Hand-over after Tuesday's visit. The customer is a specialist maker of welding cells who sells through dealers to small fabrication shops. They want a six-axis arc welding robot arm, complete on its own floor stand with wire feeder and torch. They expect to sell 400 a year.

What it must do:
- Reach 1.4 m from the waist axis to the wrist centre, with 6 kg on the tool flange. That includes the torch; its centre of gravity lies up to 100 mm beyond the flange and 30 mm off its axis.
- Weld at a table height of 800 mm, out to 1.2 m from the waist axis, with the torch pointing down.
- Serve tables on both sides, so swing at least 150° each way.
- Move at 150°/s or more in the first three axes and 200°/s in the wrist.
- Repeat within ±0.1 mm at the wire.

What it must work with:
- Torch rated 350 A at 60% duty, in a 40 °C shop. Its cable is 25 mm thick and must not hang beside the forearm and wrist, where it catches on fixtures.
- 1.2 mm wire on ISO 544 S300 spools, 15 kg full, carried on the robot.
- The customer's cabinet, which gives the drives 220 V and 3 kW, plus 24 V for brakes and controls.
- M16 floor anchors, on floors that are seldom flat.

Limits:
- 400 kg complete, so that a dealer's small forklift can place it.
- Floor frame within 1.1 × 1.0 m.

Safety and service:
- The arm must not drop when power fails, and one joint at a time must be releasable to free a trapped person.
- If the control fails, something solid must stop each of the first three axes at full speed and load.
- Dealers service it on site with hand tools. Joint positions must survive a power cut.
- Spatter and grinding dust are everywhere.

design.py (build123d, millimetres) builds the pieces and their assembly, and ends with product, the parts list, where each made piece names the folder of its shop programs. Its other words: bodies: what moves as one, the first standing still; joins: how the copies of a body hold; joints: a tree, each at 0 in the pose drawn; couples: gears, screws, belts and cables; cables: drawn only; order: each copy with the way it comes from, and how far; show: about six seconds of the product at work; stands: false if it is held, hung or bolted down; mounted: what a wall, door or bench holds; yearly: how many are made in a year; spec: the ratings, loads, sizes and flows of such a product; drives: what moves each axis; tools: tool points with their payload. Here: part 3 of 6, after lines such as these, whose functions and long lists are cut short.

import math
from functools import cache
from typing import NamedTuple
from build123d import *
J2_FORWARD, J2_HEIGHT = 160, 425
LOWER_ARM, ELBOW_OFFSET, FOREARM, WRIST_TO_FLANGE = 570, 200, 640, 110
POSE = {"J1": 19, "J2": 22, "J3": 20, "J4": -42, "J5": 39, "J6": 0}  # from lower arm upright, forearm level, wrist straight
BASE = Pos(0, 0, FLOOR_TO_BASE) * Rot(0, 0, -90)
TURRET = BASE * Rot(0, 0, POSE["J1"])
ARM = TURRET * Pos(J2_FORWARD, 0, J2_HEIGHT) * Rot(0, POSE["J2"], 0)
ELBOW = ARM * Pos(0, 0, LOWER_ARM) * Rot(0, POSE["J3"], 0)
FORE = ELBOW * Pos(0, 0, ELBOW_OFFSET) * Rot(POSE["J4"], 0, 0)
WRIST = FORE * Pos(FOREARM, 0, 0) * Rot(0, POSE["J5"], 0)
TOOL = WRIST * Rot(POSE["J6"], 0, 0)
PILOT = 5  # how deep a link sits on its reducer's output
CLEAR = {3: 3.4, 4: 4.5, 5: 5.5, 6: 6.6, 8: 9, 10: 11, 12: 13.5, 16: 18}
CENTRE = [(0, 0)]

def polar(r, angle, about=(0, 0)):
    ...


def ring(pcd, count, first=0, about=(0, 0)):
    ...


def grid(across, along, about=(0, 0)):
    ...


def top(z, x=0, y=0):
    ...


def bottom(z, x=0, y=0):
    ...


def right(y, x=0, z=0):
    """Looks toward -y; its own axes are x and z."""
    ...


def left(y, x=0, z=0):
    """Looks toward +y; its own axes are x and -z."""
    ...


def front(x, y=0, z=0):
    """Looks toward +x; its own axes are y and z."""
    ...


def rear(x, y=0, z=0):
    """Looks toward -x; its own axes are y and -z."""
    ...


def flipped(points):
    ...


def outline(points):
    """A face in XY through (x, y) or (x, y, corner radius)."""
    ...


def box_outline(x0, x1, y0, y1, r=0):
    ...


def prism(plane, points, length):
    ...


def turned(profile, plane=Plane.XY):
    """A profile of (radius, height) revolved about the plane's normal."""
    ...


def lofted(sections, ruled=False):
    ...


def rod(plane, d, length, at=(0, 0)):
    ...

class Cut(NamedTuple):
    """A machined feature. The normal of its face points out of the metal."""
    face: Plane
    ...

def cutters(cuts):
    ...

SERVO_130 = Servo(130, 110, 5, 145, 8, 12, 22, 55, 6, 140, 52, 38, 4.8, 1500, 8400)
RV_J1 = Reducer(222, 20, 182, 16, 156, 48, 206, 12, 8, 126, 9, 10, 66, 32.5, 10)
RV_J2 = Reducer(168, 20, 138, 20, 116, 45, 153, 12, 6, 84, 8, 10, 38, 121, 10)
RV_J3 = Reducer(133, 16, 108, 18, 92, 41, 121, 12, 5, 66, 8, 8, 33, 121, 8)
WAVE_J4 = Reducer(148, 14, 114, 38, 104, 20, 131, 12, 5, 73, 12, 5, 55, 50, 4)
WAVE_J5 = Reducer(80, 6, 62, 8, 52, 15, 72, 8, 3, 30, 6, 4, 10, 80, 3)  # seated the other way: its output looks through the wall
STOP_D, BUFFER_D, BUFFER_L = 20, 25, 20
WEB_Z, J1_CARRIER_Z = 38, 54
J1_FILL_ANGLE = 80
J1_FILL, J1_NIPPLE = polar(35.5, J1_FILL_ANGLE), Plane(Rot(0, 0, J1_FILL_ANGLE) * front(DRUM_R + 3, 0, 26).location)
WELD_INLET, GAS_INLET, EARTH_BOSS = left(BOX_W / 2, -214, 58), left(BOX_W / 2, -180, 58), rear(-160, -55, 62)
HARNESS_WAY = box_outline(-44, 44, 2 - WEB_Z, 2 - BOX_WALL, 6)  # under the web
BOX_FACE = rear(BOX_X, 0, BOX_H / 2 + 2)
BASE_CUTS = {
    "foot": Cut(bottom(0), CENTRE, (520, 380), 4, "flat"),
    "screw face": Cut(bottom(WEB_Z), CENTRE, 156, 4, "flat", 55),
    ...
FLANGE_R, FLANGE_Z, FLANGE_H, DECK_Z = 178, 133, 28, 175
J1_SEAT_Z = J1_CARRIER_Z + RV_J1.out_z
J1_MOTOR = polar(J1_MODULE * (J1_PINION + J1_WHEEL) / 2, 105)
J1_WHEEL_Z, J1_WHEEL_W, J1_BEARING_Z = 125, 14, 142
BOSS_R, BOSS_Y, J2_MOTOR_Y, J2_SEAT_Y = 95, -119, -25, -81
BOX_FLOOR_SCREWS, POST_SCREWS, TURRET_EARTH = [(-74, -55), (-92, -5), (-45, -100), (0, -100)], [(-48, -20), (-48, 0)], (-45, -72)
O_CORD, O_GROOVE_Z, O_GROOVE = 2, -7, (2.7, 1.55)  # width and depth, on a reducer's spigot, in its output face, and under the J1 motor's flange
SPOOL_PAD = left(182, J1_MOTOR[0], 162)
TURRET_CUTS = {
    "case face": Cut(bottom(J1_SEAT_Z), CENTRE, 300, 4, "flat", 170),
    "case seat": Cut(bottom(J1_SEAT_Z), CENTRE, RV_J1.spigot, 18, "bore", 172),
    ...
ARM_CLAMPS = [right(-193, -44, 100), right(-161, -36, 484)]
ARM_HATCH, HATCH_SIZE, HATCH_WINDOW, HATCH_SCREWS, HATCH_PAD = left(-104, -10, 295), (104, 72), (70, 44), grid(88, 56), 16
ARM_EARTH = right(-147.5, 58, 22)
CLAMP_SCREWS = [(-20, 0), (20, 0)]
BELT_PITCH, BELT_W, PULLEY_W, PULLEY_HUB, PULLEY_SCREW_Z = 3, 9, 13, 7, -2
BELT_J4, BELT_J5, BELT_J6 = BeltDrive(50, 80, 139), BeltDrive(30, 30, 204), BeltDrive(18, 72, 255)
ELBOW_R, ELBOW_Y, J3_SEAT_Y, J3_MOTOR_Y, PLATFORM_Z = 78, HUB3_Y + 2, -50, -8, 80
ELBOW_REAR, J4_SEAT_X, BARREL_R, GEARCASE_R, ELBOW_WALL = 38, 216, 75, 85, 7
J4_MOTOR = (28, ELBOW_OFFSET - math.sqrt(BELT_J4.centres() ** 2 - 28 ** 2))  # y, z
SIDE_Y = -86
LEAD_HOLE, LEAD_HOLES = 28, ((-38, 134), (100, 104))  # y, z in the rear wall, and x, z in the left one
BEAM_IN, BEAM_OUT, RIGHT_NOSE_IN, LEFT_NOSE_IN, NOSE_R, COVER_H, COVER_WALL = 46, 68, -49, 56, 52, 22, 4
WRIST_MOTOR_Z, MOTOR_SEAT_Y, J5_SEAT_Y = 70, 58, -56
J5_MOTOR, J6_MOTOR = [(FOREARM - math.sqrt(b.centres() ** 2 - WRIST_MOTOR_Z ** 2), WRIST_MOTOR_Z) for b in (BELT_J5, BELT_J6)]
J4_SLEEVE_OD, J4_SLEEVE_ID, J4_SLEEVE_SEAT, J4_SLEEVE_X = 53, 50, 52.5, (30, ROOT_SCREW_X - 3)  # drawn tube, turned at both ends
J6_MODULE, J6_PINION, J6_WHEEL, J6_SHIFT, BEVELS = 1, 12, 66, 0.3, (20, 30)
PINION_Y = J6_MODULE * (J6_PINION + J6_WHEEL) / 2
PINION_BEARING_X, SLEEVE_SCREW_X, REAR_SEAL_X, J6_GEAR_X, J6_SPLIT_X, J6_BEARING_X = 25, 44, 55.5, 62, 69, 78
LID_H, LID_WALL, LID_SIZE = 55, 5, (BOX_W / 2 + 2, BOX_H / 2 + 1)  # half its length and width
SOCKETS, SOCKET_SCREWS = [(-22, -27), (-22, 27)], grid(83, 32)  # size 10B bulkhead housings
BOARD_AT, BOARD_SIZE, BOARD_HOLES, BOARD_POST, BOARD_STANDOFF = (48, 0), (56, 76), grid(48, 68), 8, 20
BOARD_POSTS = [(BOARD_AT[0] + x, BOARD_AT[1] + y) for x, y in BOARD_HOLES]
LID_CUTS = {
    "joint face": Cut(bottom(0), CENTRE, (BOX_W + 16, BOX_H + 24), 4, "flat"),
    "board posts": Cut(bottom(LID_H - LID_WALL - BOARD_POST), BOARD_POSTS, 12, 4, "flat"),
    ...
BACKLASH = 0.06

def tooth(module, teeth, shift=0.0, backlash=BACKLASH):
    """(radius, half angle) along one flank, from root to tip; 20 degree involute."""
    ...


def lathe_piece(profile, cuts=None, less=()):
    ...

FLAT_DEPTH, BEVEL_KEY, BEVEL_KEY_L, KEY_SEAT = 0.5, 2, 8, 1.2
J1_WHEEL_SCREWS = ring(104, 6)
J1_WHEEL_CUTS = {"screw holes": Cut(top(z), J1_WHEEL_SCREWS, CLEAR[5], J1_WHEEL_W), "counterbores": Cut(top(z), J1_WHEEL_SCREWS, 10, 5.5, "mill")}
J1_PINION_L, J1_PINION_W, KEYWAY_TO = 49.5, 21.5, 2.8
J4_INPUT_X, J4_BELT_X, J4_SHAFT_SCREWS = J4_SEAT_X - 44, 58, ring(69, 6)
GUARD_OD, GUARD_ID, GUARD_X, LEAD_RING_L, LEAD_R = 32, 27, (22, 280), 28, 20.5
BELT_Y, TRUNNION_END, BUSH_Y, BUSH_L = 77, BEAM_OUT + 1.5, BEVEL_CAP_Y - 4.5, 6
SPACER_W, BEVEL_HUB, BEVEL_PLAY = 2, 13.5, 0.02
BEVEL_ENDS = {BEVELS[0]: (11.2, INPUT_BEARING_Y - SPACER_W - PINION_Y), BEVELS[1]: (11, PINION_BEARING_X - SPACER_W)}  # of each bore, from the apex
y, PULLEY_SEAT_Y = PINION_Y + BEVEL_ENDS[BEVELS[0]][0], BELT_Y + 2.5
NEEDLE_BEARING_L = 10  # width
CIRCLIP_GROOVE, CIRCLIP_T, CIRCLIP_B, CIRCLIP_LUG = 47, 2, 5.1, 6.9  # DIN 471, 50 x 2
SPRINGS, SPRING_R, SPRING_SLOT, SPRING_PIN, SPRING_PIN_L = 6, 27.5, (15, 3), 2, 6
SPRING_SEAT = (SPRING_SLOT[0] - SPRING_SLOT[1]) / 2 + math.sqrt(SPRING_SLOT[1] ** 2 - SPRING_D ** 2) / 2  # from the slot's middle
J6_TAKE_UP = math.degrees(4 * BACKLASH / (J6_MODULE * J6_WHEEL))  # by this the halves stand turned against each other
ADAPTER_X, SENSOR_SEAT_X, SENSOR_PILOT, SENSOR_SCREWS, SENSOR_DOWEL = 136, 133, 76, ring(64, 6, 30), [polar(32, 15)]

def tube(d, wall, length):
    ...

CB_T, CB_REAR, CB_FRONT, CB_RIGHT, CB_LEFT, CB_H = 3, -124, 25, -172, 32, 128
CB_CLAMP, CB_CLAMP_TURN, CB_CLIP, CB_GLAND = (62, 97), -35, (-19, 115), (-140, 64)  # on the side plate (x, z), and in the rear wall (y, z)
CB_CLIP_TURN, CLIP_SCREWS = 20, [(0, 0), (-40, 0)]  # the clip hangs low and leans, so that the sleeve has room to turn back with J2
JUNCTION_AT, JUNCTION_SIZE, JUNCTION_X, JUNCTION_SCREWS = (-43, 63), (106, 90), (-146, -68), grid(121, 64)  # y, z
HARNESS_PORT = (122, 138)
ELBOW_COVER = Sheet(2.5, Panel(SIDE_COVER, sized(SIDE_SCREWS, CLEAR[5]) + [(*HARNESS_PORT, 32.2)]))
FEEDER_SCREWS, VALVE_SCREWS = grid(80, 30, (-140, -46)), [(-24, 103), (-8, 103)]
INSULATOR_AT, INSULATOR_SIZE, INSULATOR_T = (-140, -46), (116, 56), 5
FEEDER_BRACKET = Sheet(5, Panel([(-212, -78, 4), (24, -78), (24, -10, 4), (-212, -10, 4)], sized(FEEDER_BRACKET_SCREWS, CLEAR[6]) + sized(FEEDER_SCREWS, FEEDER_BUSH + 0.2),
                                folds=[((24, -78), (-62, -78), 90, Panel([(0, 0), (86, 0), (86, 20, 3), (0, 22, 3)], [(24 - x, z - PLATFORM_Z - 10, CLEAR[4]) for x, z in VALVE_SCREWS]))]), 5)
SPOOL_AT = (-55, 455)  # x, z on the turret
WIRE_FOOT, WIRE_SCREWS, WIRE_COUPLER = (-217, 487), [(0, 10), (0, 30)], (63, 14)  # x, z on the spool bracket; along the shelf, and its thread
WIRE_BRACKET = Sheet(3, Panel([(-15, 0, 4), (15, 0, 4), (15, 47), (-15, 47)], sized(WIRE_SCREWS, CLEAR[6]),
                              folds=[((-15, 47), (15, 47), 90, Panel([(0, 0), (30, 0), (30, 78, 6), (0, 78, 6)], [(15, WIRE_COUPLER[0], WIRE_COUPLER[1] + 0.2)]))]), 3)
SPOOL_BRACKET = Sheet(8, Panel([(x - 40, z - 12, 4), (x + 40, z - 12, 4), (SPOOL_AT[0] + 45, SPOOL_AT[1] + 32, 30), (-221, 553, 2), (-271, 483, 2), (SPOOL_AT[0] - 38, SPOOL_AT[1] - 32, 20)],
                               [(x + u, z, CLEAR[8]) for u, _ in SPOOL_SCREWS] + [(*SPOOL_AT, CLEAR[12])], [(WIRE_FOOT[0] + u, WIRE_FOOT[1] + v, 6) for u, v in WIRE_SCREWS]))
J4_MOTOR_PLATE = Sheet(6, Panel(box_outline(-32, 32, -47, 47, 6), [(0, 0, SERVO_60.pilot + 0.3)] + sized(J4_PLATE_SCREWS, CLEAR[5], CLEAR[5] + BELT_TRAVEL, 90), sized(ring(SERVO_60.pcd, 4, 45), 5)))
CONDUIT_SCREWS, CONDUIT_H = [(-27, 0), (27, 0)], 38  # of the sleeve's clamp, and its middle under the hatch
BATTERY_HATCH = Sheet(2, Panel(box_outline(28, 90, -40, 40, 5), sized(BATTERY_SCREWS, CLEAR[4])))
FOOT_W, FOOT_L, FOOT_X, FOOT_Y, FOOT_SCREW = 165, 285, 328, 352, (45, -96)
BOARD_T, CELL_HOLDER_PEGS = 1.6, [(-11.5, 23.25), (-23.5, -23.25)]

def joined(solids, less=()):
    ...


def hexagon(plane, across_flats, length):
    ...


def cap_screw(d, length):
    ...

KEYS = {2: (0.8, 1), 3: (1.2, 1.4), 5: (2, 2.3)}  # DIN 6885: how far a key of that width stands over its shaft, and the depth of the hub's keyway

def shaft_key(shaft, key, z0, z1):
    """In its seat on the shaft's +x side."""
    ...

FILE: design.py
# Reducers: z = 0 is the seat of the flange.
FACE_RING = {RV_J1: 80, RV_J2: 50, RV_J3: 40}  # bores; they lie inside the bolt circles


def case_holes(u, first=15):
    return [rod(top(-7), CLEAR[u.screw], 40, p) for p in ring(u.pcd, u.screws, first)]


def output_holes(u):
    return {"output": Cut(top(u.out_z), u.output_screws(), u.out_screw, 2.5 * u.out_screw, "tap through"), "dowel": Cut(top(u.out_z), u.output_dowel(), u.dowel + 0.05, u.dowel + 1)}


@cache
def cycloid_case(u):
    r, room, w, deep = u.spigot / 2 - 0.015, u.out / 2 + 0.05, O_GROOVE[0] / 2, u.spigot / 2 - O_GROOVE[1]
    back = 42 if u is RV_J1 else u.bore / 2 + 4
    return joined([turned([(back, -u.back), (r - 1, -u.back), (r, 1 - u.back), (r, O_GROOVE_Z - w), (deep, O_GROOVE_Z - w), (deep, O_GROOVE_Z + w), (r, O_GROOVE_Z + w), (r, 0), (u.flange / 2, 0), (u.flange / 2, u.thick),
                           (r, u.thick), (r, u.out_z - PILOT - 2), (room, u.out_z - PILOT - 2), (room, u.thick), (room + 4, u.thick - 4), (room + 4, 4 - u.back), (back, 4 - u.back)])], case_holes(u))


@cache
def cycloid_carrier(u):
    r = u.out / 2 - 0.015
    seat = [(38.05, 4.05 - u.back), (38.05, -1.95), (u.bore / 2, -1.95)] if u is RV_J1 else [(u.bore / 2, 4.05 - u.back)]
    mouth = [(38.5, u.out_z), (38.5, u.out_z - 6), (u.bore / 2, u.out_z - 6)] if u is RV_J1 else [(u.bore / 2, u.out_z)]
    middle, w, floor = (FACE_RING[u] + O_CORD) / 2, O_GROOVE[0] / 2, u.out_z - O_GROOVE[1]
    groove = [(middle + w, u.out_z), (middle + w, floor), (middle - w, floor), (middle - w, u.out_z)]
    return lathe_piece([(r + 4, 4.05 - u.back), (r + 4, u.thick - 4), (r, u.thick), (r, u.out_z - 0.5), (r - 0.5, u.out_z), *groove, *mouth, *seat[::-1]], output_holes(u))


INPUT_WEB = 7


@cache
def cycloid_input_gear(u, s, motor_z):
    """The sleeve on the motor's shaft; its pinion lies inside the reducer."""
    start, end, r = motor_z + s.pilot_length + 1, motor_z + s.shaft_length + 0.5, u.bore / 2 - 1.5
    return joined([turned([(s.shaft / 2, start), (r - 0.8, start), (r, start + 1.5), (r, end + INPUT_WEB + 9), (6, end + INPUT_WEB + 9), (6, end + INPUT_WEB), (3.3, end + INPUT_WEB), (3.3, end), (s.shaft / 2, end)])],
                  [prism(top(start - 1), box_outline(0, s.shaft / 2 + KEYWAY_TO, -s.key / 2, s.key / 2), end - start + 1)])


J1_INPUT_CUTS = {"wheel screws": Cut(bottom(J1_SEAT_Z - J1_WHEEL_Z), J1_WHEEL_SCREWS, 5, 6.5, "tap through")}


def make_j1_centre_gear():
    z = J1_SEAT_Z - J1_WHEEL_Z
    return lathe_piece([(38.02, z), (60, z), (60, z + 6.5), (38, z + 6.5), (38, -2), (32, -2), (32, z + 3), (38.02, z + 3)], J1_INPUT_CUTS)


def make_j4_reducer_case():
    u = WAVE_J4
    r, room = u.spigot / 2 - 0.015, u.out / 2 + 0.05
    return joined([turned([(40.05, -u.back), (r - 1, -u.back), (r, 1 - u.back), (r, 0), (u.flange / 2, 0), (u.flange / 2, u.thick, 1), (room, u.thick), (room, -4), (room + 2, -6), (room + 2, -14.05), (43, -14.05), (43, -30), (40.05, -30)])],
                  case_holes(u) + [rod(top(u.thick - 6), 9.5, 7, p) for p in ring(u.pcd, u.screws, 15)])


def make_j4_reducer_output():
    u = WAVE_J4
    r = u.out / 2 - 0.015
    return lathe_piece([(r + 2, -14), (r + 2, -6), (r, -4), (r, u.out_z - 0.5), (r - 0.5, u.out_z), (u.bore / 2, u.out_z), (u.bore / 2, -14)], output_holes(u))


J4_INPUT_CUTS = {"shaft screws": Cut(bottom(J4_INPUT_X - J4_SEAT_X), J4_SHAFT_SCREWS, 4, 10, "tap through")}


def make_j4_wave_generator():
    z = J4_INPUT_X - J4_SEAT_X
    return lathe_piece([(30, z), (40, z), (40, -29.95), (42.95, -29.95), (42.95, -14.1), (WAVE_J4.bore / 2, -14.1), (WAVE_J4.bore / 2, z + 2.5), (30, z + 2.5)], J4_INPUT_CUTS)


def make_j5_reducer_case():
    u = WAVE_J5
    r, room = u.spigot / 2 - 0.015, u.out / 2 + 0.05
    return joined([turned([(5.05, -13), (29, -13, 1), (29, -u.thick), (u.flange / 2, -u.thick), (u.flange / 2, 0), (r, 0), (r, u.back - 0.5), (r - 0.5, u.back), (room, u.back), (room, 3), (room + 2, 2), (room + 2, -1.05),
                           (22, -1.05), (22, -9), (5.05, -9)])], case_holes(u, 22.5))


def make_j5_reducer_output():
    u = WAVE_J5
    r = u.out / 2 - 0.015
    return lathe_piece([(r + 2, -1), (r + 2, 2), (r, 3), (r, u.out_z - 0.3), (r - 0.3, u.out_z), (0, u.out_z), (0, -1)], output_holes(u))


def make_j5_wave_generator():
    end = -J5_SEAT_Y - BELT_Y - 6.5
    return joined([turned([(0, end), (3.995, end), (3.995, end + 13), (5, end + 13), (5, -8.95), (21.95, -8.95), (21.95, -1.1), (0, -1.1)]), shaft_key(8, BEVEL_KEY, end + 0.5, end + 12.5)])


# HTD 3M pulleys and belts. A pulley's teeth are centred on z = 0, with a groove, its keyway and its set screw on +x; the hub points to -z.
# The key drives, and the screw bears on it. J4's hollow shaft is too thin for a key: it has two flats at a right angle, which hold 34 N m against a peak of 6.
# A driven pulley has a flange on that side only, so that its belt slides on from the other; the motor's pulley guides the belt.
def pulley_screw(hub):
    return -PULLEY_W / 2 - PULLEY_HUB / 2 if hub else PULLEY_SCREW_Z


@cache
def pulley(teeth, bore, key, hub, screw, flanges=2, phase=0):
    r, on_bevel_shaft = teeth * BELT_PITCH / (2 * math.pi) - 0.38, teeth == BELT_J6.driven
    rim = [polar(r - deep, phase + 360 * k / teeth + math.degrees(u / r)) for k in range(teeth) for u, deep in ((-1.15, 0), (-0.7, 1.3), (0.7, 1.3), (1.15, 0))]
    solids = [prism(top(-PULLEY_W / 2), rim, PULLEY_W), *[rod(top(-PULLEY_W / 2), 2 * r + 4, 1.25), rod(bottom(PULLEY_W / 2), 2 * r + 4, 1.25)][:flanges]]
    solids += [rod(bottom(-PULLEY_W / 2), hub, PULLEY_HUB)] if hub else [rod(bottom(-PULLEY_W / 2), 10, 3)] * on_bevel_shaft
    tapped = rod(front(0, 0, pulley_screw(hub)), screw, r + 3)
    drive = prism(top(-20), box_outline(0, bore / 2 + KEYS[key][1], -key / 2, key / 2), 40) if key else Rot(0, 0, 90) * tapped
    return joined(solids, [rod(top(-20), bore, 40), tapped, drive] + [rod(top(PULLEY_SEAT_Y - BELT_Y), 13, 10)] * on_bevel_shaft)


def belt_point(drive, s, out):
    """The point s along the belt from the top of the motor's pulley, and so far outside the pitch line."""
    (r1, r2), c = drive.radii(), drive.centres()
    a = math.asin((r1 - r2) / c)
    run, wrap = c * math.cos(a), r2 * (math.pi - 2 * a)
    if s < run:
        return (r1 + out) * math.sin(a) + s * math.cos(a), (r1 + out) * math.cos(a) - s * math.sin(a)
    if s < run + wrap:
        return polar(r2 + out, math.degrees(math.pi / 2 - a - (s - run) / r2), (c, 0))
    if s < 2 * run + wrap:
        return c + (r2 + out) * math.sin(a) - (s - run - wrap) * math.cos(a), -(r2 + out) * math.cos(a) - (s - run - wrap) * math.sin(a)
    return polar(r1 + out, math.degrees(a - math.pi / 2 - (s - 2 * run - wrap) / r1))


def belt_phases(drive):
    """The turn of each pulley that brings a groove under a tooth."""
    c = drive.centres()
    teeth = [belt_point(drive, (k + 0.5) * BELT_PITCH, 0) for k in range(drive.teeth)]
    (x1, y1), (x2, y2) = min(teeth), max(teeth)
    return math.degrees(math.atan2(y1, x1)), math.degrees(math.atan2(y2, x2 - c))


@cache
def belt(drive):
    (r1, r2), c = drive.radii(), drive.centres()
    a = math.asin((r1 - r2) / c)
    r1, r2 = r1 + 0.8, r2 + 0.8
    p, q = (r1 * math.sin(a), r1 * math.cos(a)), (c + r2 * math.sin(a), r2 * math.cos(a))
    back = Wire([Edge.make_line(p, q), Edge.make_three_point_arc(q, (c + r2, 0), (q[0], -q[1])), Edge.make_line((q[0], -q[1]), (p[0], -p[1])), Edge.make_three_point_arc((p[0], -p[1]), (-r1, 0), p)])
    inside = Wire.make_polygon([belt_point(drive, (k + 0.5) * BELT_PITCH + u, out) for k in range(drive.teeth) for u, out in ((-1.05, -0.38), (-0.55, -1.5), (0.55, -1.5), (1.05, -0.38))])
    with BuildPart() as band:
        extrude(Pos(0, 0, -BELT_W / 2) * Face(back, [inside]), BELT_W, dir=(0, 0, 1))
    return band.part


BEVEL_FACE = 5


@cache
def bevel_gear(teeth):
    """Straight bevel gear, module 1, with its apex at the origin and a tooth on +x."""
    mate, (start, end), hub = sum(BEVELS) - teeth, BEVEL_ENDS[teeth], BEVEL_HUB / 2
    cone, length = math.atan2(teeth, mate), math.hypot(*BEVELS) / 2
    virtual, inner = teeth / math.cos(cone), 1 - BEVEL_FACE / length
    on_back = lambda up, across, f=1: Vector((teeth / 2 + up * math.cos(cone)) * f, across * f, (mate / 2 - up * math.sin(cone)) * f)
    flank = [(r * math.cos(a) - virtual / 2, r * math.sin(a)) for r, a in tooth(1, virtual, 0, BEVEL_PLAY / 2)]
    flank[0] = (flank[0][0] - 0.3, flank[0][1])
    section = [(u, -v) for u, v in flank] + flank[::-1]
    one = Solid.make_loft([Wire.make_polygon([on_back(u, v, f) for u, v in section]) for f in (0.995, inner)], True)
    heel, back, toe = on_back(-1.25, 0), on_back(-3.5, 0), on_back(-1.25, 0, inner - 0.005)
    body = turned([(4, start), (6.25, start), (6.25, toe.Z), (toe.X, toe.Z), (heel.X, heel.Z), (back.X, back.Z), (hub, back.Z), (hub, end - 0.5), (hub - 0.5, end), (4, end)])
    return joined([body, *(Rot(0, 0, 360 * k / teeth) * one for k in range(teeth))], [prism(top(0), box_outline(0, 5, -BEVEL_KEY / 2, BEVEL_KEY / 2), end)])


# Fittings.
CABLE_D, HOSE_D, CABINET_CABLE_D, SLEEVE_D, CLAMP_H = 18, 6, 19, 35, 15  # 95 mm2 welding cable, 6 x 4 gas hose
CLIP_H, CLIP_LEG = 20.5, 80  # the harness clip's middle over its seat, and from its upper screw


def cable_liner(d, outer, width, plane):
    """Rubber, 0.4 under the cable that it grips, with flared ends."""
    r, w = d / 2 - 0.2, width / 2
    return joined([turned([(r + 1, -w), (outer, -w), (outer, w), (r + 1, w), (r, w - 2), (r, 2 - w)], plane)])


@cache
def saddle_clamp():
    """Its top screw closes it on the liner, which holds the welding cable fast along y."""
    r = CLAMP_H - 0.5
    arch = turned([(r - 3, -8), (r, -8, 1), (r, 8, 1), (r - 3, 8)], left(0, 0, CLAMP_H))
    return joined([prism(Plane.XY, box_outline(-27, 27, -6.5, 6.5, 5), 3), arch, rod(top(CLAMP_H + r - 1.5), 9, 3), hexagon(top(CLAMP_H + r + 1.5), 8, 3.5)], [rod(top(-1), CLEAR[5], 5, p) for p in CLAMP_SCREWS])


def make_harness_clip():
    """Its upper screw is on the z axis; the harness runs along y."""
    loop = left(-7.5, -CLIP_LEG, CLIP_H)
    return joined([rod(loop, 2 * CLIP_H, 15), prism(Plane.XY, [(-CLIP_LEG + 2, -7.5), (8, -7.5, 6), (8, 7.5, 6), (-CLIP_LEG + 2, 7.5)], 2)],
                  [rod(loop, 2 * CLIP_H - 2, 15), *(rod(top(0), CLEAR[6], 2, p) for p in CLIP_SCREWS)])


# The sleeve's clamp in the lower arm; z = 0 on the hatch, and the sleeve runs along y. Two screws draw the strap toward the hatch, and so squeeze the slit saddle
CONDUIT_W, CONDUIT_SADDLE = 30, SLEEVE_D / 2 + 2.5
CONDUIT_CUTS = {"screws": Cut(bottom(4), CONDUIT_SCREWS, 6, 14, "tap through")}


def u_block(r, foot):
    return prism(right(CONDUIT_W / 2), [(-r, foot), (r, foot), (r, CONDUIT_H + r, r), (-r, CONDUIT_H + r, r)], CONDUIT_W)


def make_conduit_clamp():
    return joined([u_block(CONDUIT_SADDLE + 1.5, 4), prism(top(4), box_outline(-32.5, 32.5, -7, 7, 5), 14)], [u_block(CONDUIT_SADDLE, 0), *cutters(CONDUIT_CUTS)])


def make_conduit_saddle():
    r, w = SLEEVE_D / 2 - 0.2, CONDUIT_W / 2
    return joined([u_block(CONDUIT_SADDLE, 0)], [turned([(0, -w), (r + 1.5, -w), (r, 4 - w), (r, w - 4), (r + 1.5, w), (0, w)], left(0, 0, CONDUIT_H))])


def make_wire_coupler():
    """It insulates the live wire from its bracket. Its shoulder is z = 0, and the conduit plugs into its top."""
    return joined([rod(bottom(0), WIRE_COUPLER[1], 12), hexagon(top(0), 19, 6), rod(top(6), 17, 20)], [turned([(0, -12), (5, -12), (1.5, -4), (1.5, 10), (WIRE_CONDUIT_D / 2, 10), (WIRE_CONDUIT_D / 2, 26), (0, 26)])])


STANDOFF_M = 3  # both threads, major diameter
STANDOFF_PITCH = 0.5  # thread pitch
STANDOFF_STUD = 6  # stud length
STANDOFF_AF = 5.5  # width across flats
STANDOFF_DEPTH = 6  # female thread depth


def make_board_standoff():
    up, down = (Align.CENTER, Align.CENTER, Align.MIN), (Align.CENTER, Align.CENTER, Align.MAX)
    with BuildPart() as standoff:
        Cylinder(0.59 * STANDOFF_AF, BOARD_STANDOFF, align=up)
        chamfer(standoff.edges().filter_by(GeomType.CIRCLE), 0.08 * STANDOFF_AF)  # turned ends, which cut the hexagon's corners
        with BuildSketch():
            RegularPolygon(STANDOFF_AF / 2, 6, major_radius=False, rotation=30)
        extrude(amount=BOARD_STANDOFF, mode=Mode.INTERSECT)
        with Locations((0, 0, BOARD_STANDOFF)):
            Cylinder(STANDOFF_M / 2, STANDOFF_DEPTH, align=down, mode=Mode.SUBTRACT)  # female thread, at its major diameter
        Cylinder(STANDOFF_M / 2 - 0.65 * STANDOFF_PITCH, 1.5 * STANDOFF_PITCH, align=down)  # undercut
        with Locations((0, 0, -1.5 * STANDOFF_PITCH)):
            Cylinder(STANDOFF_M / 2, STANDOFF_STUD - 1.5 * STANDOFF_PITCH, align=down)  # stud
        chamfer(standoff.edges().group_by(Axis.Z)[0], 0.6 * STANDOFF_PITCH)
    return standoff.part


def make_spring_pin():
    """Slotted, so that it grips a hole that was drilled before hardening."""
    r, wall, end = SPRING_PIN / 2, 0.4, 0.45
    return lathe_piece([(r - wall / 2, 0), (r, end), (r, SPRING_PIN_L - end), (r - wall / 2, SPRING_PIN_L), (r - wall, SPRING_PIN_L), (r - wall, 0)],
                       less=[prism(Plane.XY, box_outline(-0.12, 0.12, -SPRING_PIN, 0), SPRING_PIN_L)])


CIRCLIP_HOLE, CIRCLIP_WIDE, CIRCLIP_GAP = 2.5, 5, 6.3  # plier holes, width of a lug, and the gap between the lugs


def make_gear_circlip():
    inner = CIRCLIP_GROOVE / 2  # it sits on the groove's floor
    across = CIRCLIP_GAP / 2 + CIRCLIP_WIDE / 2  # from the middle to a plier hole
    with BuildPart() as clip:
        with BuildSketch() as flat:
            with Locations((0, 0.2 * CIRCLIP_B)):
                Circle(inner + 0.8 * CIRCLIP_B)  # off centre: the ring thins towards its lugs
            with Locations((-across, -0.6 * inner), (across, -0.6 * inner)):
                Rectangle(CIRCLIP_WIDE, inner + CIRCLIP_LUG, align=(Align.CENTER, Align.MAX))
            Circle(inner + CIRCLIP_LUG, mode=Mode.INTERSECT)
            Circle(inner, mode=Mode.SUBTRACT)
            Rectangle(CIRCLIP_GAP, inner + 2 * CIRCLIP_LUG, align=(Align.CENTER, Align.MAX), mode=Mode.SUBTRACT)
            fillet(flat.vertices(), 0.15 * CIRCLIP_B)
            down = math.sqrt((inner + CIRCLIP_LUG - CIRCLIP_HOLE) ** 2 - across ** 2)
            with Locations((-across, -down), (across, -down)):
                Circle(CIRCLIP_HOLE / 2, mode=Mode.SUBTRACT)  # for the pliers
        extrude(amount=CIRCLIP_T)
    return clip.part


@cache
def gland(thread, bore):
    """Its shoulder is z = 0."""
    body = [rod(bottom(0), thread, 9), hexagon(top(0), thread + 5, 6), rod(top(6), thread, 6), hexagon(top(12), thread + 4, 11), turned([(0, 23), (thread / 2 + 1, 23), (bore / 2 + 2, 29), (0, 29)])]
    return joined(body, [rod(top(-10), bore, 50)])


@cache
def lock_nut(thread):
    return joined([hexagon(top(0), thread + 5, 5)], [rod(top(0), thread, 5)])


@cache
def weld_nut(d):
    return joined([hexagon(top(0), d + 5, d / 2 + 1.5)], [rod(top(0), d, 5)])


def make_welding_inlet():
    """The insulating body of the panel plug; its shoulder is z = 0."""
    return joined([rod(bottom(0), 25, 12), hexagon(top(0), 30, 5), rod(top(5), 28, 14)], [rod(top(-20), 13, 40), rod(top(8), 22, 12)])


def make_welding_inlet_pin():
    return lathe_piece([(6.5, -20), (6.5, 17, 1), (0, 17), (0, -20)])


def make_gas_inlet():
    """Its shoulder is z = 0."""
    return joined([rod(bottom(0), 14, 9), rod(bottom(-9), 12, 8), hexagon(top(0), 17, 5), rod(top(5), 12, 9)], [rod(top(-20), HOSE_D, 40)])


def make_grease_nipple():
    """Its shoulder is z = 0, and the tube plugs into its inner end."""
    nipple = turned([(0, 5), (3, 5), (2.5, 8), (3.3, 10, 1), (2, 12.5), (0, 12.5)])
    return joined([rod(bottom(0), 14, 12), rod(bottom(-12), 12, 8), hexagon(top(0), 17, 5), nipple], [rod(top(-20), HOSE_D, 14), rod(top(-7), 2, 20)])


def make_grease_elbow():
    """Its shoulder is z = 0, and the tube leaves along +x."""
    return joined([rod(bottom(0), 6, 7), hexagon(top(0), 9, 4), rod(top(4), 9, 6), rod(front(-4.5, 0, 10), 10, 20)], [rod(top(-8), 3, 18), rod(front(0, 0, 10), HOSE_D, 20)])


def make_earth_lug():
    """The wire leaves along -y."""
    return joined([rod(Plane.XY, 12, 1), prism(Plane.XY, box_outline(-3, 3, -14, 0), 1), rod(right(-12, 0, 3.3), 6.4, 12)], [rod(top(-1), 6.4, 3)])


# The harness is gripped on both sides of J1, in slit rubber. Between, each lead lies in a half loop under the web and rises through the sleeve:
# 0.55 m or more for 170 degrees, of cable made for 360 degrees a metre
HARNESS_CLAMP_X, POST_Z, POST_W, POST_RING = -151, (4, 20), 3, 60
POST_FOOT_T = 4
LOOP_X, LOOP_Y = 47, (-61.5, 69.5)  # the middles of the half loops, right and left
WAIST = {"power": (CABINET_CABLE_D, (-30, 18), 10, (-10, -3)), "encoders": (14, (-11, 15), 10, (-2, -19.5)), "controls": (10, (-13, 29), 23, (13, -10)),
         "brakes 1": (4.5, (-1, 29), 23, (20, -1.5)), "brakes 2": (4.5, (6, 29), 23, (19, 4)), "welding": (CABLE_D, (18, 18), 10, (-7, 15.5)),
         "gas": (HOSE_D, (35, 24), 22, (14, 12))}  # diameter, place in the base's clamp, height of its loop, place in the J1 sleeve and in the turret's clamp


def make_harness_clamp():
    """A slit rubber block, 1 over its window all round."""
    block = extrude(rear(HARNESS_CLAMP_X + 5) * Face(outline(HARNESS_WAY).outer_wire().offset_2d(1)), 10, dir=(-1, 0, 0))
    return joined([block], [rod(rear(-140, *at), d, 20) for d, at, *_ in WAIST.values()])


POST_LUG = Plane(Rot(0, 0, -45) * left(0, POST_RING / 2 + 9, sum(POST_Z) / 2).location)


def make_harness_post():
    """A hinged band over the J1 sleeve, on a foot; z = 0 on the cable box's floor. A screw across its slit closes it on the liner."""
    (z0, z1), r = POST_Z, POST_RING / 2
    band = [rod(top(z0), POST_RING + 2 * POST_W, z1 - z0), rod(top(z0), 7, z1 - z0, polar(r + 4, 135)), prism(POST_LUG.offset(-5), box_outline(-8, 6, (z0 - z1) / 2, (z1 - z0) / 2), 10)]
    foot = [prism(Plane.XY, box_outline(-55, -36, -27, 12, 3), POST_FOOT_T), prism(Plane.XY, box_outline(-40, -36, -24, 9), z0 + 6), prism(top(z0), box_outline(-40, -20, -24, 9), 6)]
    return joined(band + foot, [rod(Plane.XY, POST_RING, z1), prism(POST_LUG.offset(-1), box_outline(-12, 8, -10, 10), 2), rod(POST_LUG.offset(-6), 5, 12), *(rod(Plane.XY, CLEAR[6], POST_FOOT_T, p) for p in POST_SCREWS)])


def make_post_liner():
    """Slit rubber, 0.4 under each lead."""
    return joined([rod(top(POST_Z[0]), POST_RING, POST_Z[1] - POST_Z[0])], [Rot(0, 0, -POSE["J1"]) * rod(Plane.XY, d - 0.4, 30, at) for d, *_, at in WAIST.values()])


def make_lid_post():
    return joined([rod(bottom(0), 4, 10), hexagon(top(0), 7, CB_H - CB_T)], [rod(bottom(CB_H - CB_T), 4, 10)])


def make_harness_fitting():
    """A split conduit elbow, closed round the leads: its shoulder is z = 0, and the conduit leaves along -x."""
    return joined([rod(bottom(0), 32, 9), turned([(0, 0), (23, 0), (23, 5), (21, 5), (21, 46, 14), (0, 46)]), rod(rear(0, 0, 25), 40, 34), rod(rear(-22, 0, 25), 45, 9)],
                  [rod(top(-10), 27, 46), rod(rear(8, 0, 25), SLEEVE_D + 0.2, 50)])


# The leads of J3 to J6 and the sensor run unbroken through these slit rubber plugs, which grip each one: diameter and place
THIN_LEADS = [(4.5, -10, 2.5), (6.5, -4.5, 8), (3.5, 0, 2.5), (6.5, 4.5, 8), (4.5, 10, 2.5)]  # J5's encoder, J6's power, the sensor, J5's power, J6's encoder
ELBOW_LEADS = [(8, -6.5, -4), (4.5, -1.5, -10), (7.5, 2.5, -3.5), (4.5, 9.5, -4)]  # power and encoder of J3, and of J4
LEAD_TURNS = range(126, 223, 24)  # where the thin leads lie round the guard tube; with J4 at zero they run straight


def slit_plug(d, length, leads, shift=0):
    return joined([turned([(0, 0), (d / 2 - 1, 0), (d / 2, 1), (d / 2, length), (0, length)])], [rod(top(0), lead, length, (u, v + shift)) for lead, u, v in leads])


def make_harness_insert():
    return slit_plug(27.6, 14, THIN_LEADS + ELBOW_LEADS)


def make_rear_grommet():
    return slit_plug(LEAD_HOLE + 2, 12, flipped_leads(THIN_LEADS), 5)


def make_side_grommet():
    return slit_plug(LEAD_HOLE + 2, 14, flipped_leads(ELBOW_LEADS), -5)


def make_lead_ring():
    """Slit rubber, 0.3 over the J4 sleeve's bore and 0.8 under the guard tube."""
    r, bore = J4_SLEEVE_ID / 2 + 0.15, GUARD_OD / 2 - 0.4
    return joined([turned([(bore, 0), (r - 1, 0), (r, 1), (r, LEAD_RING_L), (bore, LEAD_RING_L)])], [rod(Plane.XY, d - 0.4, LEAD_RING_L, polar(LEAD_R, turn)) for (d, *_), turn in zip(THIN_LEADS, LEAD_TURNS)])


def flipped_leads(leads):
    return [(d, u, -v) for d, u, v in leads]


CODE_PINS = {"power": (24, 9), "signals": (-24, 9)}  # each hood fits its own socket only


@cache
def bulkhead_socket(code):
    return joined([joined([prism(Plane.XY, box_outline(-46.5, 46.5, -21.5, 21.5, 4), 4), prism(top(4), box_outline(-36, 36, -20, 20, 4), 14), prism(bottom(0), box_outline(-28, 28, -15, 15, 3), 12),
                           *(prism(right(y), [(8, 6, 2), (20, 6, 2), (27, 30, 3), (10, 30, 3)], 3) for y in (-21.6, 24.6)), rod(right(23, 14, 11), 6, 4), rod(left(-23, 14, 11), 6, 4)],  # with the locking lever
                          [rod(top(-1), CLEAR[4], 6, p) for p in SOCKET_SCREWS] + [prism(top(8), box_outline(-30, 30, -15, 15, 3), 11)]), rod(top(7), 4, 10, CODE_PINS[code])])


HOOD_GLAND = rear(-36.5, 0, 38)


@cache
def connector_hood(code):
    return joined([lofted([(top(18), box_outline(-36.5, 36.5, -21.5, 21.5, 4)), (top(60), box_outline(-36.5, 30, -20.5, 20.5, 6))], True), prism(top(8), box_outline(-29.9, 29.9, -14.9, 14.9, 3), 11),
                   HOOD_GLAND * Pos(0, 0, 8) * gland(32, CABINET_CABLE_D).solid()], [rod(HOOD_GLAND.offset(-30), CABINET_CABLE_D + 0.2, 90), rod(top(7), 4.4, 11, CODE_PINS[code])])


# The junction box, in the cable box's frame. Every lead enters through a hole of its own in a slit rubber block: diameter, and y, z in the front wall or x, z in the right one
JUNCTION_WALL, JUNCTION_LID_SCREWS, JUNCTION_FACE, JUNCTION_BLOCK = 3, grid(94, 78), -106, (80, 56)
FRONT_ENTRY = {"power": (CABINET_CABLE_D, -11, 83), "encoders": (14, -30, 70), "controls": (10, -46, 86), "brakes 1": (4.5, -62, 84), "brakes 2": (4.5, -70, 84),
               "J1 power": (12, -58, 40), "J1 encoder": (6, -72, 40), "J2 power": (12, -60, 60), "J2 encoder": (6, -74, 58), "earth": (4, -14, 40)}
SIDE_BUNDLE = (-93, 43)
SIDE_ENTRY = {**{k: (d, SIDE_BUNDLE[0] + u, SIDE_BUNDLE[1] + v) for k, (d, u, v) in enumerate(THIN_LEADS + ELBOW_LEADS)}, "feeder": (9, -98, 64), "arm earth": (4, -86, 62)}
FRONT_WINDOW, SIDE_ENTRY_WINDOW, JUNCTION_RIGHT = box_outline(-84, 3, 29, 97, 6), box_outline(-109, -77, 27, 72, 5), JUNCTION_AT[0] - JUNCTION_SIZE[0] / 2
JUNCTION_RAILS, JUNCTION_BLOCK_SCREWS, JUNCTION_EAR_T = rear(JUNCTION_FACE - 20, *JUNCTION_AT), [(0, -35), (0, 35)], 4
JUNCTION_CUTS = {"ears": Cut(rear(CB_REAR + CB_T, *JUNCTION_AT), JUNCTION_SCREWS, 4, 8, "tap through"), "lid": Cut(rear(JUNCTION_X[0] + 4, *JUNCTION_AT), JUNCTION_LID_SCREWS, 4, 9, "tap"),
                 "block": Cut(JUNCTION_RAILS, JUNCTION_BLOCK_SCREWS, 4, 10, "tap")}


def junction_prism(x0, x1, inset=0, r=4):
    w, h = (side / 2 - inset for side in JUNCTION_SIZE)
    return prism(front(x0, *JUNCTION_AT), box_outline(-w, w, -h, h, r), x1 - x0)


def make_junction_box():
    x0, x1, (y, z) = JUNCTION_X[0] + 4, JUNCTION_X[1], JUNCTION_AT
    posts = [prism(front(x0, y + u, z + v), box_outline(-5, 5, -5, 5, 2), 14) for u, v in JUNCTION_LID_SCREWS]
    rails = [prism(JUNCTION_RAILS.offset(-16), box_outline(-10, 10, side * (JUNCTION_BLOCK[1] / 2 + 0.5), side * 44), 16) for side in (-1, 1)]  # they carry the block
    ears = prism(front(CB_REAR + CB_T, y, z), box_outline(-66, 66, -39, 39, 4), 8)
    return joined([junction_prism(x0, x1), ears], [junction_prism(x0, x1 - JUNCTION_WALL, JUNCTION_WALL, 1).cut(*posts, *rails), prism(front(x1 - 4), FRONT_WINDOW, 5),
                                                   prism(right(JUNCTION_RIGHT + 4), SIDE_ENTRY_WINDOW, 5), *cutters(JUNCTION_CUTS)])


def make_junction_lid():
    """Its gasket is foamed in, and isn't drawn."""
    return joined([junction_prism(JUNCTION_X[0], JUNCTION_X[0] + 4)], [rod(front(JUNCTION_X[0], *JUNCTION_AT), CLEAR[4], 4, p) for p in JUNCTION_LID_SCREWS])


def make_junction_block():
    """Its plugs face the lid, and its two ears are screwed to the box's rails."""
    face, (w, h) = rear(JUNCTION_FACE, *JUNCTION_AT), JUNCTION_BLOCK
    plugs = [prism(face.offset(24), box_outline(y - 10, y + 10, -20, 20, 2), 6) for y in (-25, 0, 25)]
    return joined([prism(face, box_outline(-w / 2, w / 2, -h / 2, h / 2, 3), 24), prism(JUNCTION_RAILS, box_outline(-8, 8, -41, 41, 3), JUNCTION_EAR_T), *plugs],
                  [rod(JUNCTION_RAILS, CLEAR[4], JUNCTION_EAR_T, p) for p in JUNCTION_BLOCK_SCREWS])


def entry_block(plane, window, leads):
    """1.2 over its window all round."""
    return joined([Solid.extrude(plane * Face(outline(window).outer_wire().offset_2d(1.2)), plane.z_dir * 7)], [rod(plane, d - 0.4, 7, at) for d, *at in leads.values()])


def make_front_entry():
    return entry_block(front(JUNCTION_X[1] - 5), FRONT_WINDOW, FRONT_ENTRY)


def make_side_entry():
    return entry_block(right(JUNCTION_RIGHT + 5), SIDE_ENTRY_WINDOW, SIDE_ENTRY)


def make_stop_buffer():
    return tube(BUFFER_D, (BUFFER_D - 0.97 * STOP_D) / 2, BUFFER_L)  # stretched by 3% onto its pin


# Zero marks are stuck on in pairs while the arm stands at zero in the mastering jig; each has an index line.
INDEX_W, MARK_T = 0.8, 0.8

@cache
def zero_mark(r, draft, length, width, ticks=0):
    """A thin plate that lies on a drum of that radius and draft, about z, on +x; so many ticks to each side, a degree apart."""
    turn, section = math.degrees(length / r), [(x - draft * z, z) for x, z, _ in box_outline(r + 0.04, r + MARK_T, -width / 2, width / 2)]
    lines = [Rot(0, 0, k) * prism(front(r + 0.5), box_outline(-INDEX_W / 2, INDEX_W / 2, -width, 0 if k else width), 2) for k in range(-ticks, ticks + 1)]
    return joined([Rot(0, 0, -turn / 2) * Solid.revolve(Plane.XZ * outline(section), turn, Axis.Z)], lines)


@cache
def flat_mark(length, width):
    """The same on a flat face; its line runs along x."""
    return joined([prism(Plane.XY, box_outline(-width / 2, width / 2, -length / 2, length / 2), MARK_T)], [prism(top(0.5), box_outline(-width, width, -INDEX_W / 2, INDEX_W / 2), 1)])


# Spool holder; z = 0 on the bracket. The spool comes with the wire, and isn't drawn
WIRE_CONDUIT_D, HOOD_OUTLET = 10, (-85, -15)  # the wire's way out of the hood: from and to, in its own y
SPOOL_BACK, SPOOL_W, SPOOL_BORE, SPOOL_PIN = 17, 104, 50.5, 44.5  # ISO 544 S300: 103 wide, with a 10 mm drive hole
SPOOL_THREAD = 44, (0, 0, SPOOL_BACK + SPOOL_W), (0, 0, SPOOL_BACK + SPOOL_W + 12)


def hood_key():
    """It keeps the hood's outlet toward the wire coupler."""
    return prism(top(8), box_outline(12, 26, -4, 4), 4)


def make_spool_hub():
    r, end = SPOOL_BORE / 2 - 0.25, SPOOL_BACK + SPOOL_W
    spindle = turned([(6, 0), (30, 0), (30, 9), (14, 9), (14, 11), (30, 11), (30, 13), (54, 13), (54, SPOOL_BACK), (r, SPOOL_BACK), (r, end - 1), (r - 1, end), (22, end), (22, end + 12), (0, end + 12), (0, 30), (6, 30)])
    return joined([spindle, rod(top(SPOOL_BACK), 9.5, 14, (SPOOL_PIN, 0)), hood_key()])


def make_spool_nut():
    end = SPOOL_BACK + SPOOL_W
    return lathe_piece([(34, end), (34, end + 12, 4), (22, end + 12), (22, end)])


def make_spool_hood():
    outlet = prism(rear(-100), box_outline(*HOOD_OUTLET, -SPOOL_BACK - SPOOL_W + 8, -SPOOL_BACK - 8, 10), 70)
    return lathe_piece([(14, 9), (156, 9, 14), (158, 128), (156, 128), (154, 11, 12), (14, 11)], less=[outlet, hood_key()])


# Wire feeder, in the elbow's frame; the wire runs along the J4 axis.
FEEDER_MOTOR, FEEDER_FOOT_Z, FEEDER_KNOBS, KNOB_Z = (-130, 181), PLATFORM_Z + FEEDER_BRACKET.thickness + INSULATOR_T, (-199, -74), 227
FEEDER_ROLLS = grid(46, 28, (-136, ELBOW_OFFSET))
FEEDER_CUTS = {"foot": Cut(bottom(FEEDER_FOOT_Z), flipped(FEEDER_SCREWS), 6, 14, "tap through")}
FEEDER_BRUSHES, FEEDER_INLET = [(-26, -13), (22, -16)], -208


def make_feeder_body():
    gearbox = turned([(0, 0), (66, 0, 4), (64, 42), (0, 42)], right(-44, *FEEDER_MOTOR))
    plate = prism(right(-14), [(-194, 112, 14), (-72, 112, 14), (-66, 212, 10), (-136, 236, 40), (-200, 212, 10)], 30)
    foot = prism(top(FEEDER_FOOT_Z), box_outline(-194, -86, -70, -22, 6), 35)
    blocks = [prism(left(-15), flipped(box_outline(x - 9, x + 9, 186, 214, 3)), 29) for x in FEEDER_KNOBS]
    stems = [rod(top(210, x), 8, KNOB_Z - 210) for x in FEEDER_KNOBS] + [rod(rear(-204, 0, ELBOW_OFFSET), 16, 18)]  # the last is the wire conduit's coupler
    return joined([gearbox, plate, foot, *blocks, *stems], cutters(FEEDER_CUTS) + [rod(rear(0, 0, ELBOW_OFFSET), 3, 250), rod(rear(FEEDER_INLET, 0, ELBOW_OFFSET), WIRE_CONDUIT_D, 20)])


def make_feeder_motor():
    """A pancake motor; z = 0 on the gearbox."""
    can = turned([(0, 0), (68, 0), (68, 8), (70, 8), (70, 14), (67, 14), (66, 26, 7), (55, 27), (53, 38, 6), (27, 39), (25, 48, 4), (0, 48)])
    web = prism(top(30), [(-43, -21, 9.5), (37, -26, 9.5), (22, 26, 22), (-22, 26, 22)], 16)  # it runs from the bearing's boss to both brushes
    return joined([can, web, *(rod(top(30), 20, 19, p) for p in FEEDER_BRUSHES), rod(top(36), 9, 4, (-17, 38)), *(rod(top(20), 8, 11, p) for p in ring(120, 4, 20))])


def make_feeder_brush_cap():
    return lathe_piece([(8, 0), (8, 7, 2), (0, 7), (0, 0)])


def make_feeder_roll():
    return lathe_piece([(6, 0), (6, 7), (13.4, 7), (13.4, 13.4), (12.8, 14), (13.4, 14.6), (13.4, 21), (5, 21), (5, 24), (0, 24), (0, 0)])


def make_feeder_knob():
    return joined([turned([(0, 0), (6, 0), (6, 3), (10, 5), (10, 40, 2), (0, 40)])], [rod(top(8), 2.4, 40, p) for p in ring(21, 10)])


def make_torch_connector():
    """Brass: the torch cable's clamp, with the lug for the welding cable and the nipple for the gas."""
    return joined([rod(front(0), 22, 22), hexagon(front(22), 24, 14), rod(front(36), 17, 34), prism(right(8), box_outline(8, 24, -30, 0, 4), 16), rod(right(0, 29), 9, 22),
                   rod(right(0, 9), 12, 19), hexagon(right(-19, 9), 17, 8)], [rod(front(-1), 3, 80), rod(right(0, 29), 4, 22)])


VALVE_CUTS = {"screws": Cut(right(-19, 0, 9), [(-8, 0), (8, 0)], 4, 9, "tap through")}


def make_gas_valve():
    return joined([prism(Plane.XY, box_outline(-14, 14, -19, 19, 3), 22), rod(top(22), 9, 6), turned([(0, 26), (14, 26), (14, 56, 3), (0, 56)])], cutters(VALVE_CUTS) + [rod(rear(30, 0, 12), 5, 60)])


def make_valve_fitting():
    return joined([hexagon(top(0), 14, 6), rod(top(6), 11, 4)], [rod(top(0), 5, 10)])


# Torch, along z from the wrist centre.
SENSOR_X, BOOT_X = ADAPTER_X + 50, ADAPTER_X + 76  # where each ends
NECK_X, NECK_STRAIGHT, NECK_R, NECK_BEND, NECK_D, NECK_END, NOZZLE_L, STICK_OUT = 248, 22, 70, 30, 18, 42, 86, 10
NECK_TIP = Pos(0, -NECK_R, NECK_X + NECK_STRAIGHT) * Rot(NECK_BEND, 0, 0) * Pos(0, NECK_R, NECK_END)
SENSOR_HEADS, NECK_SCREW = ADAPTER_X + 30, right(-13.5, 0, NECK_X - 7)


def make_collision_sensor():
    x, r = ADAPTER_X, SENSOR_PILOT / 2 - 0.02
    return joined([turned([(17, SENSOR_SEAT_X), (r - 0.5, SENSOR_SEAT_X), (r, SENSOR_SEAT_X + 0.5), (r, x + 10), (36, x + 10), (36, x + 13), (40, x + 13), (45, x + 18, 3), (45, SENSOR_X, 1), (16, SENSOR_X), (16, SENSOR_X - 10), (17, SENSOR_X - 10)]),
                   Rot(0, 0, 118) * prism(front(42, 0, SENSOR_X - 9), box_outline(-5, 5, -8, 8, 2), 7)],  # with its status lamp's housing
                  [tool for p in SENSOR_SCREWS for tool in (rod(top(SENSOR_SEAT_X), CLEAR[4], 60, p), rod(top(SENSOR_HEADS), 8, 30, p))] + [rod(top(SENSOR_SEAT_X), 4.03, 5, SENSOR_DOWEL[0])])


def make_sensor_boot():
    x = SENSOR_X
    return lathe_piece([(43, x), (43, x + 7, 4), (31, x + 14, 5), (26, BOOT_X), (17, BOOT_X), (17, x)])


def make_torch_holder():
    x = BOOT_X
    return lathe_piece([(23, x), (23, x + 5), (21, x + 5), (21, x + 8), (23, x + 8), (22, x + 14), (14, NECK_X - 16), (9, NECK_X - 16), (9, x + 8), (3, x + 8), (3, SENSOR_X - 9),
                        (16, SENSOR_X - 9), (16, SENSOR_X), (17, SENSOR_X), (17, x)])


def make_union_nut():
    return joined([hexagon(top(NECK_X - 16), 27, 16)], [rod(top(0), NECK_D, 400), rod(NECK_SCREW.offset(-5), 4, 6)])


def make_neck_screw():
    return cap_screw(4, 4.5)


def make_torch_neck():
    """A copper tube in a black jacket, as one solid."""
    with BuildPart() as neck:
        with BuildLine(Plane.YZ):
            start = Line((0, BOOT_X + 8), (0, NECK_X + NECK_STRAIGHT))
            bend = JernArc(start @ 1, start % 1, NECK_R, NECK_BEND)
            Line(bend @ 1, bend @ 1 + (bend % 1) * NECK_END)
        with BuildSketch(top(BOOT_X + 8)):
            Circle(NECK_D / 2)
            Circle(3, mode=Mode.SUBTRACT)
        sweep()
    return neck.part


def make_tip_holder():
    return lathe_piece([(10, 0), (10, 14), (6, 14), (6, 52), (4, 54), (4, NOZZLE_L - 6), (2, NOZZLE_L - 1), (0.7, NOZZLE_L - 1), (0.7, 50), (3, 50), (3, 0)])


def make_gas_nozzle():
    return lathe_piece([(11, 14), (11, NOZZLE_L - 22), (9, NOZZLE_L), (7.5, NOZZLE_L), (9.5, NOZZLE_L - 22), (9.5, 30), (6, 30), (6, 14)])


# ---------------------------------------------------------------- where the drives sit
def on(link, plane, turn=0):
    return link * plane.location * Rot(0, 0, turn)


def belt_plane(link, motor, driven, normal):
    return link * Plane(motor, Vector(driven) - Vector(motor), normal).location


def wheels(plane, drive):
    first, second = belt_phases(drive)
    return plane * Rot(0, 0, first), plane * Pos(drive.centres(), 0) * Rot(0, 0, second)


def on_key(wheel, shaft, key, length, z):
    """A set screw on the back of a key."""
    return wheel * front(shaft / 2 + KEYS[key][0] + length, 0, z).location


def on_flat(wheel, shaft, length, z=0):
    """A set screw on the flat of a shaft."""
    return wheel * front(shaft / 2 - FLAT_DEPTH + length, 0, z).location


J1_SEAT, J1_MOTOR_SEAT = on(TURRET, bottom(J1_SEAT_Z)), on(TURRET, bottom(DECK_Z, *J1_MOTOR))
J1_ENCODER = J1_MOTOR_SEAT * Rot(0, 0, 90)  # its cap is turned a quarter, so that the plug comes off clear of the J2 motor
J1_MESH = math.degrees(math.atan2(J1_MOTOR[1], J1_MOTOR[0]))
J1_CENTRE = TURRET * Rot(0, 0, J1_MESH)
J1_ROTOR = on(TURRET, top(DECK_Z, *J1_MOTOR), J1_MESH) * Rot(180, 0, 0)
J1_PINION_AT = on(TURRET, top(DECK_Z - SERVO_130.pilot_length - 1 - J1_PINION_L, *J1_MOTOR), J1_MESH)
J2_SEAT, J2_MOTOR_SEAT = on(TURRET, right(J2_SEAT_Y, J2_FORWARD, J2_HEIGHT)), on(TURRET, right(J2_MOTOR_Y, J2_FORWARD, J2_HEIGHT), 90)
J3_SEAT, J3_MOTOR_SEAT = on(ELBOW, right(J3_SEAT_Y)), on(ELBOW, right(J3_MOTOR_Y), 180)
J2_INPUT, J3_INPUT = J2_SEAT * Rot(0, 0, 90), J3_SEAT * Rot(0, 0, 180)
J4_SEAT, J4_PLATE = on(ELBOW, front(J4_SEAT_X, 0, ELBOW_OFFSET)), on(ELBOW, rear(ELBOW_REAR, *J4_MOTOR))
J4_MOTOR_SEAT = on(ELBOW, front(ELBOW_REAR - J4_MOTOR_PLATE.thickness, *J4_MOTOR))
J4_BELT = belt_plane(ELBOW, (J4_BELT_X, *J4_MOTOR), (J4_BELT_X, 0, ELBOW_OFFSET), (1, 0, 0))
J4_DRIVER, J4_DRIVEN = wheels(J4_BELT, BELT_J4)
J4_INPUT = J4_DRIVEN * Pos(0, 0, -J4_BELT_X)
J5_SEAT = on(FORE, left(J5_SEAT_Y, FOREARM))
WRIST_PLATES = [on(FORE, right(-MOTOR_SEAT_Y, *J5_MOTOR), 180), on(FORE, left(MOTOR_SEAT_Y, *J6_MOTOR))]
J5_MOTOR_SEAT, J6_MOTOR_SEAT = (plate * Rot(0, 0, 90) for plate in WRIST_PLATES)
J5_BELT = belt_plane(FORE, (J5_MOTOR[0], -BELT_Y, WRIST_MOTOR_Z), (FOREARM, -BELT_Y, 0), (0, -1, 0))
J6_BELT = belt_plane(FORE, (J6_MOTOR[0], BELT_Y, WRIST_MOTOR_Z), (FOREARM, BELT_Y, 0), (0, 1, 0))
(J5_DRIVER, J5_DRIVEN), (J6_DRIVER, J6_DRIVEN) = wheels(J5_BELT, BELT_J5), wheels(J6_BELT, BELT_J6)
J6_PINION_TURN = 180 / J6_PINION + math.degrees(2 * BACKLASH / (J6_MODULE * J6_PINION))
J6_INPUT = on(WRIST, left(0), (180 - J6_PINION_TURN * BEVELS[1]) / BEVELS[0])
J6_PULLEY = J6_INPUT * Pos(0, 0, BELT_Y)
J6_PULLEY_PHASE = round((J6_PULLEY.inverse() * J6_DRIVEN).orientation.Z % (360 / BELT_J6.driven), 2)
J6_PINION_AT = on(WRIST, front(0, PINION_Y), J6_PINION_TURN)
NEEDLE_AT = J6_PINION_AT * Pos(0, 0, J6_GEAR_X - 1.3 - NEEDLE_BEARING_L)
WRIST_AXIS, TRUNNION_AT, TOOL_AXIS = on(WRIST, front(0)), on(WRIST, left(0)), on(TOOL, front(0))
J6_HALF_AT = TOOL_AXIS * Rot(0, 0, -J6_TAKE_UP)
GEAR_SPRINGS = [J6_HALF_AT * Rot(0, 0, 360 * k / SPRINGS) * left(-SPRING_SEAT, SPRING_R, J6_SPLIT_X - 0.1 - SPRING_SLOT[1] / 2).location for k in range(SPRINGS)]
BEVEL_WASHERS = [J6_INPUT * Pos(0, 0, PULLEY_SEAT_Y), on(J6_PINION_AT, bottom(BEVEL_ENDS[BEVELS[1]][0]))]
LID, CB = on(BASE, BOX_FACE), TURRET * Pos(0, 0, DECK_Z)
STANDOFFS = [on(LID, bottom(LID_H - LID_WALL - BOARD_POST, *p)) for p in BOARD_POSTS]
BOARD = on(LID, top(LID_H - LID_WALL - BOARD_POST - BOARD_STANDOFF - BOARD_T, *BOARD_AT), 180)
CB_SIDE = on(CB, right(CB_RIGHT, *CB_CLAMP), CB_CLAMP_TURN)
CLAMPS = [CB_SIDE, *(on(ARM, pad) for pad in ARM_CLAMPS)]
CLIP, CONDUIT_CLAMP = on(CB, left(CB_RIGHT + CB_T, *CB_CLIP), -90 - CB_CLIP_TURN), on(ARM, ARM_HATCH) * Rot(180, 0, 0)
GREASE_ELBOW = BASE * Pos(*J1_FILL, WEB_Z) * Rot(0, 0, J1_FILL_ANGLE) * Rot(180, 0, 0)
FEEDER_BUSHES = [ELBOW * Pos(*p, PLATFORM_Z) for p in FEEDER_SCREWS]
SIDE = on(ELBOW, right(SIDE_Y))
FITTING = SIDE * Pos(*HARNESS_PORT, ELBOW_COVER.thickness) * Rot(0, 0, 36)
FEEDER_MOTOR_AT = on(ELBOW, right(-86, *FEEDER_MOTOR))
SPOOL = on(TURRET, left(SPOOL_PAD.origin.Y + SPOOL_BRACKET.thickness, *SPOOL_AT))
WIRE_BRACKET_AT = on(TURRET, left(SPOOL_PAD.origin.Y + SPOOL_BRACKET.thickness, *WIRE_FOOT), 180)
WIRE_COUPLER_AT = WIRE_BRACKET_AT * left(47 + 2 * WIRE_BRACKET.thickness, 0, 2 * WIRE_BRACKET.thickness + WIRE_COUPLER[0]).location
POST = CB * Pos(0, 0, CB_T)
EARTH_LUGS = [on(BASE, EARTH_BOSS), on(CB, top(CB_T, *TURRET_EARTH), 180), on(ARM, ARM_EARTH, 180)]  # on spots that are masked from the paint
GAS_VALVE = ELBOW * Pos(VALVE_SCREWS[0][0] + 8, -64, VALVE_SCREWS[0][1] - 9)
TORCH_CONNECTOR = ELBOW * Pos(FEEDER_KNOBS[1] + 9, 0, ELBOW_OFFSET)
RIGHT_COVER, LEFT_COVER = on(FORE, right(-BEAM_OUT)), on(FORE, left(BEAM_OUT))


def behind(seat, s):
    """The face of a motor's flange that its screws bear on."""
    return seat * bottom(-s.plate).location


def face(link, cut, up=0):
    return on(link, cut.face.offset(up)), cut.at


def end_screw_z(s, motor_z):
    return motor_z + s.shaft_length + 0.5 + INPUT_WEB


# Socket screws, class 12.9, set with thread locker: thread, length, body, the face under their heads, and their places on it.
SCREWS = {
    "Levelling screw": (16, 50, "base", Pos(FOOT_X, -FOOT_Y, 50), [FOOT_SCREW]),
    "Base bolt": (16, 60, "base", *face(BASE, BASE_CUTS["bolt holes"], 3)),
    "Connector box screw": (5, 45, "base", *face(LID, LID_CUTS["counterbores"], -20)),
    "Socket screw": (4, 10, "base", *face(LID, LID_CUTS["socket screws"], 4)),
    "Board screw": (3, 6, "base", on(BOARD, bottom(0)), BOARD_HOLES),
    "Battery hatch screw": (4, 8, "base", *face(LID, LID_CUTS["hatch screws"], BATTERY_HATCH.thickness)),
    "Earth screw": (6, 10, "base", EARTH_LUGS[0] * Pos(0, 0, 1), CENTRE),
    "J1 carrier screw": (10, 30, "base", *face(BASE, BASE_CUTS["carrier screws"])),
    "J1 case screw": (8, 35, "turret", *face(TURRET, TURRET_CUTS["case screws"], RV_J1.thick)),
    "J1 wheel screw": (5, 14, "J1 centre gear", *face(J1_CENTRE, J1_WHEEL_CUTS["counterbores"], -5.5)),
    "J1 pinion screw": (6, 16, "J1 rotor", J1_PINION_AT * bottom(-2).location, CENTRE),
    "J1 motor screw": (8, 25, "turret", behind(J1_MOTOR_SEAT, SERVO_130), ring(SERVO_130.pcd, 4, 45)),
    "Cable box screw": (6, 12, "turret", CB * Pos(0, 0, CB_T), BOX_FLOOR_SCREWS),
    "Turret earth screw": (6, 12, "turret", EARTH_LUGS[1] * Pos(0, 0, 1), CENTRE),
    "Junction screw": (4, 10, "turret", *face(CB, JUNCTION_CUTS["ears"], CB_T)),
    "Junction block screw": (4, 12, "turret", *face(CB, JUNCTION_CUTS["block"], JUNCTION_EAR_T)),
    "Junction lid screw": (4, 12, "turret", *face(CB, JUNCTION_CUTS["lid"], 4)),
    "Post foot screw": (6, 16, "turret", POST * Pos(0, 0, POST_FOOT_T), POST_SCREWS),
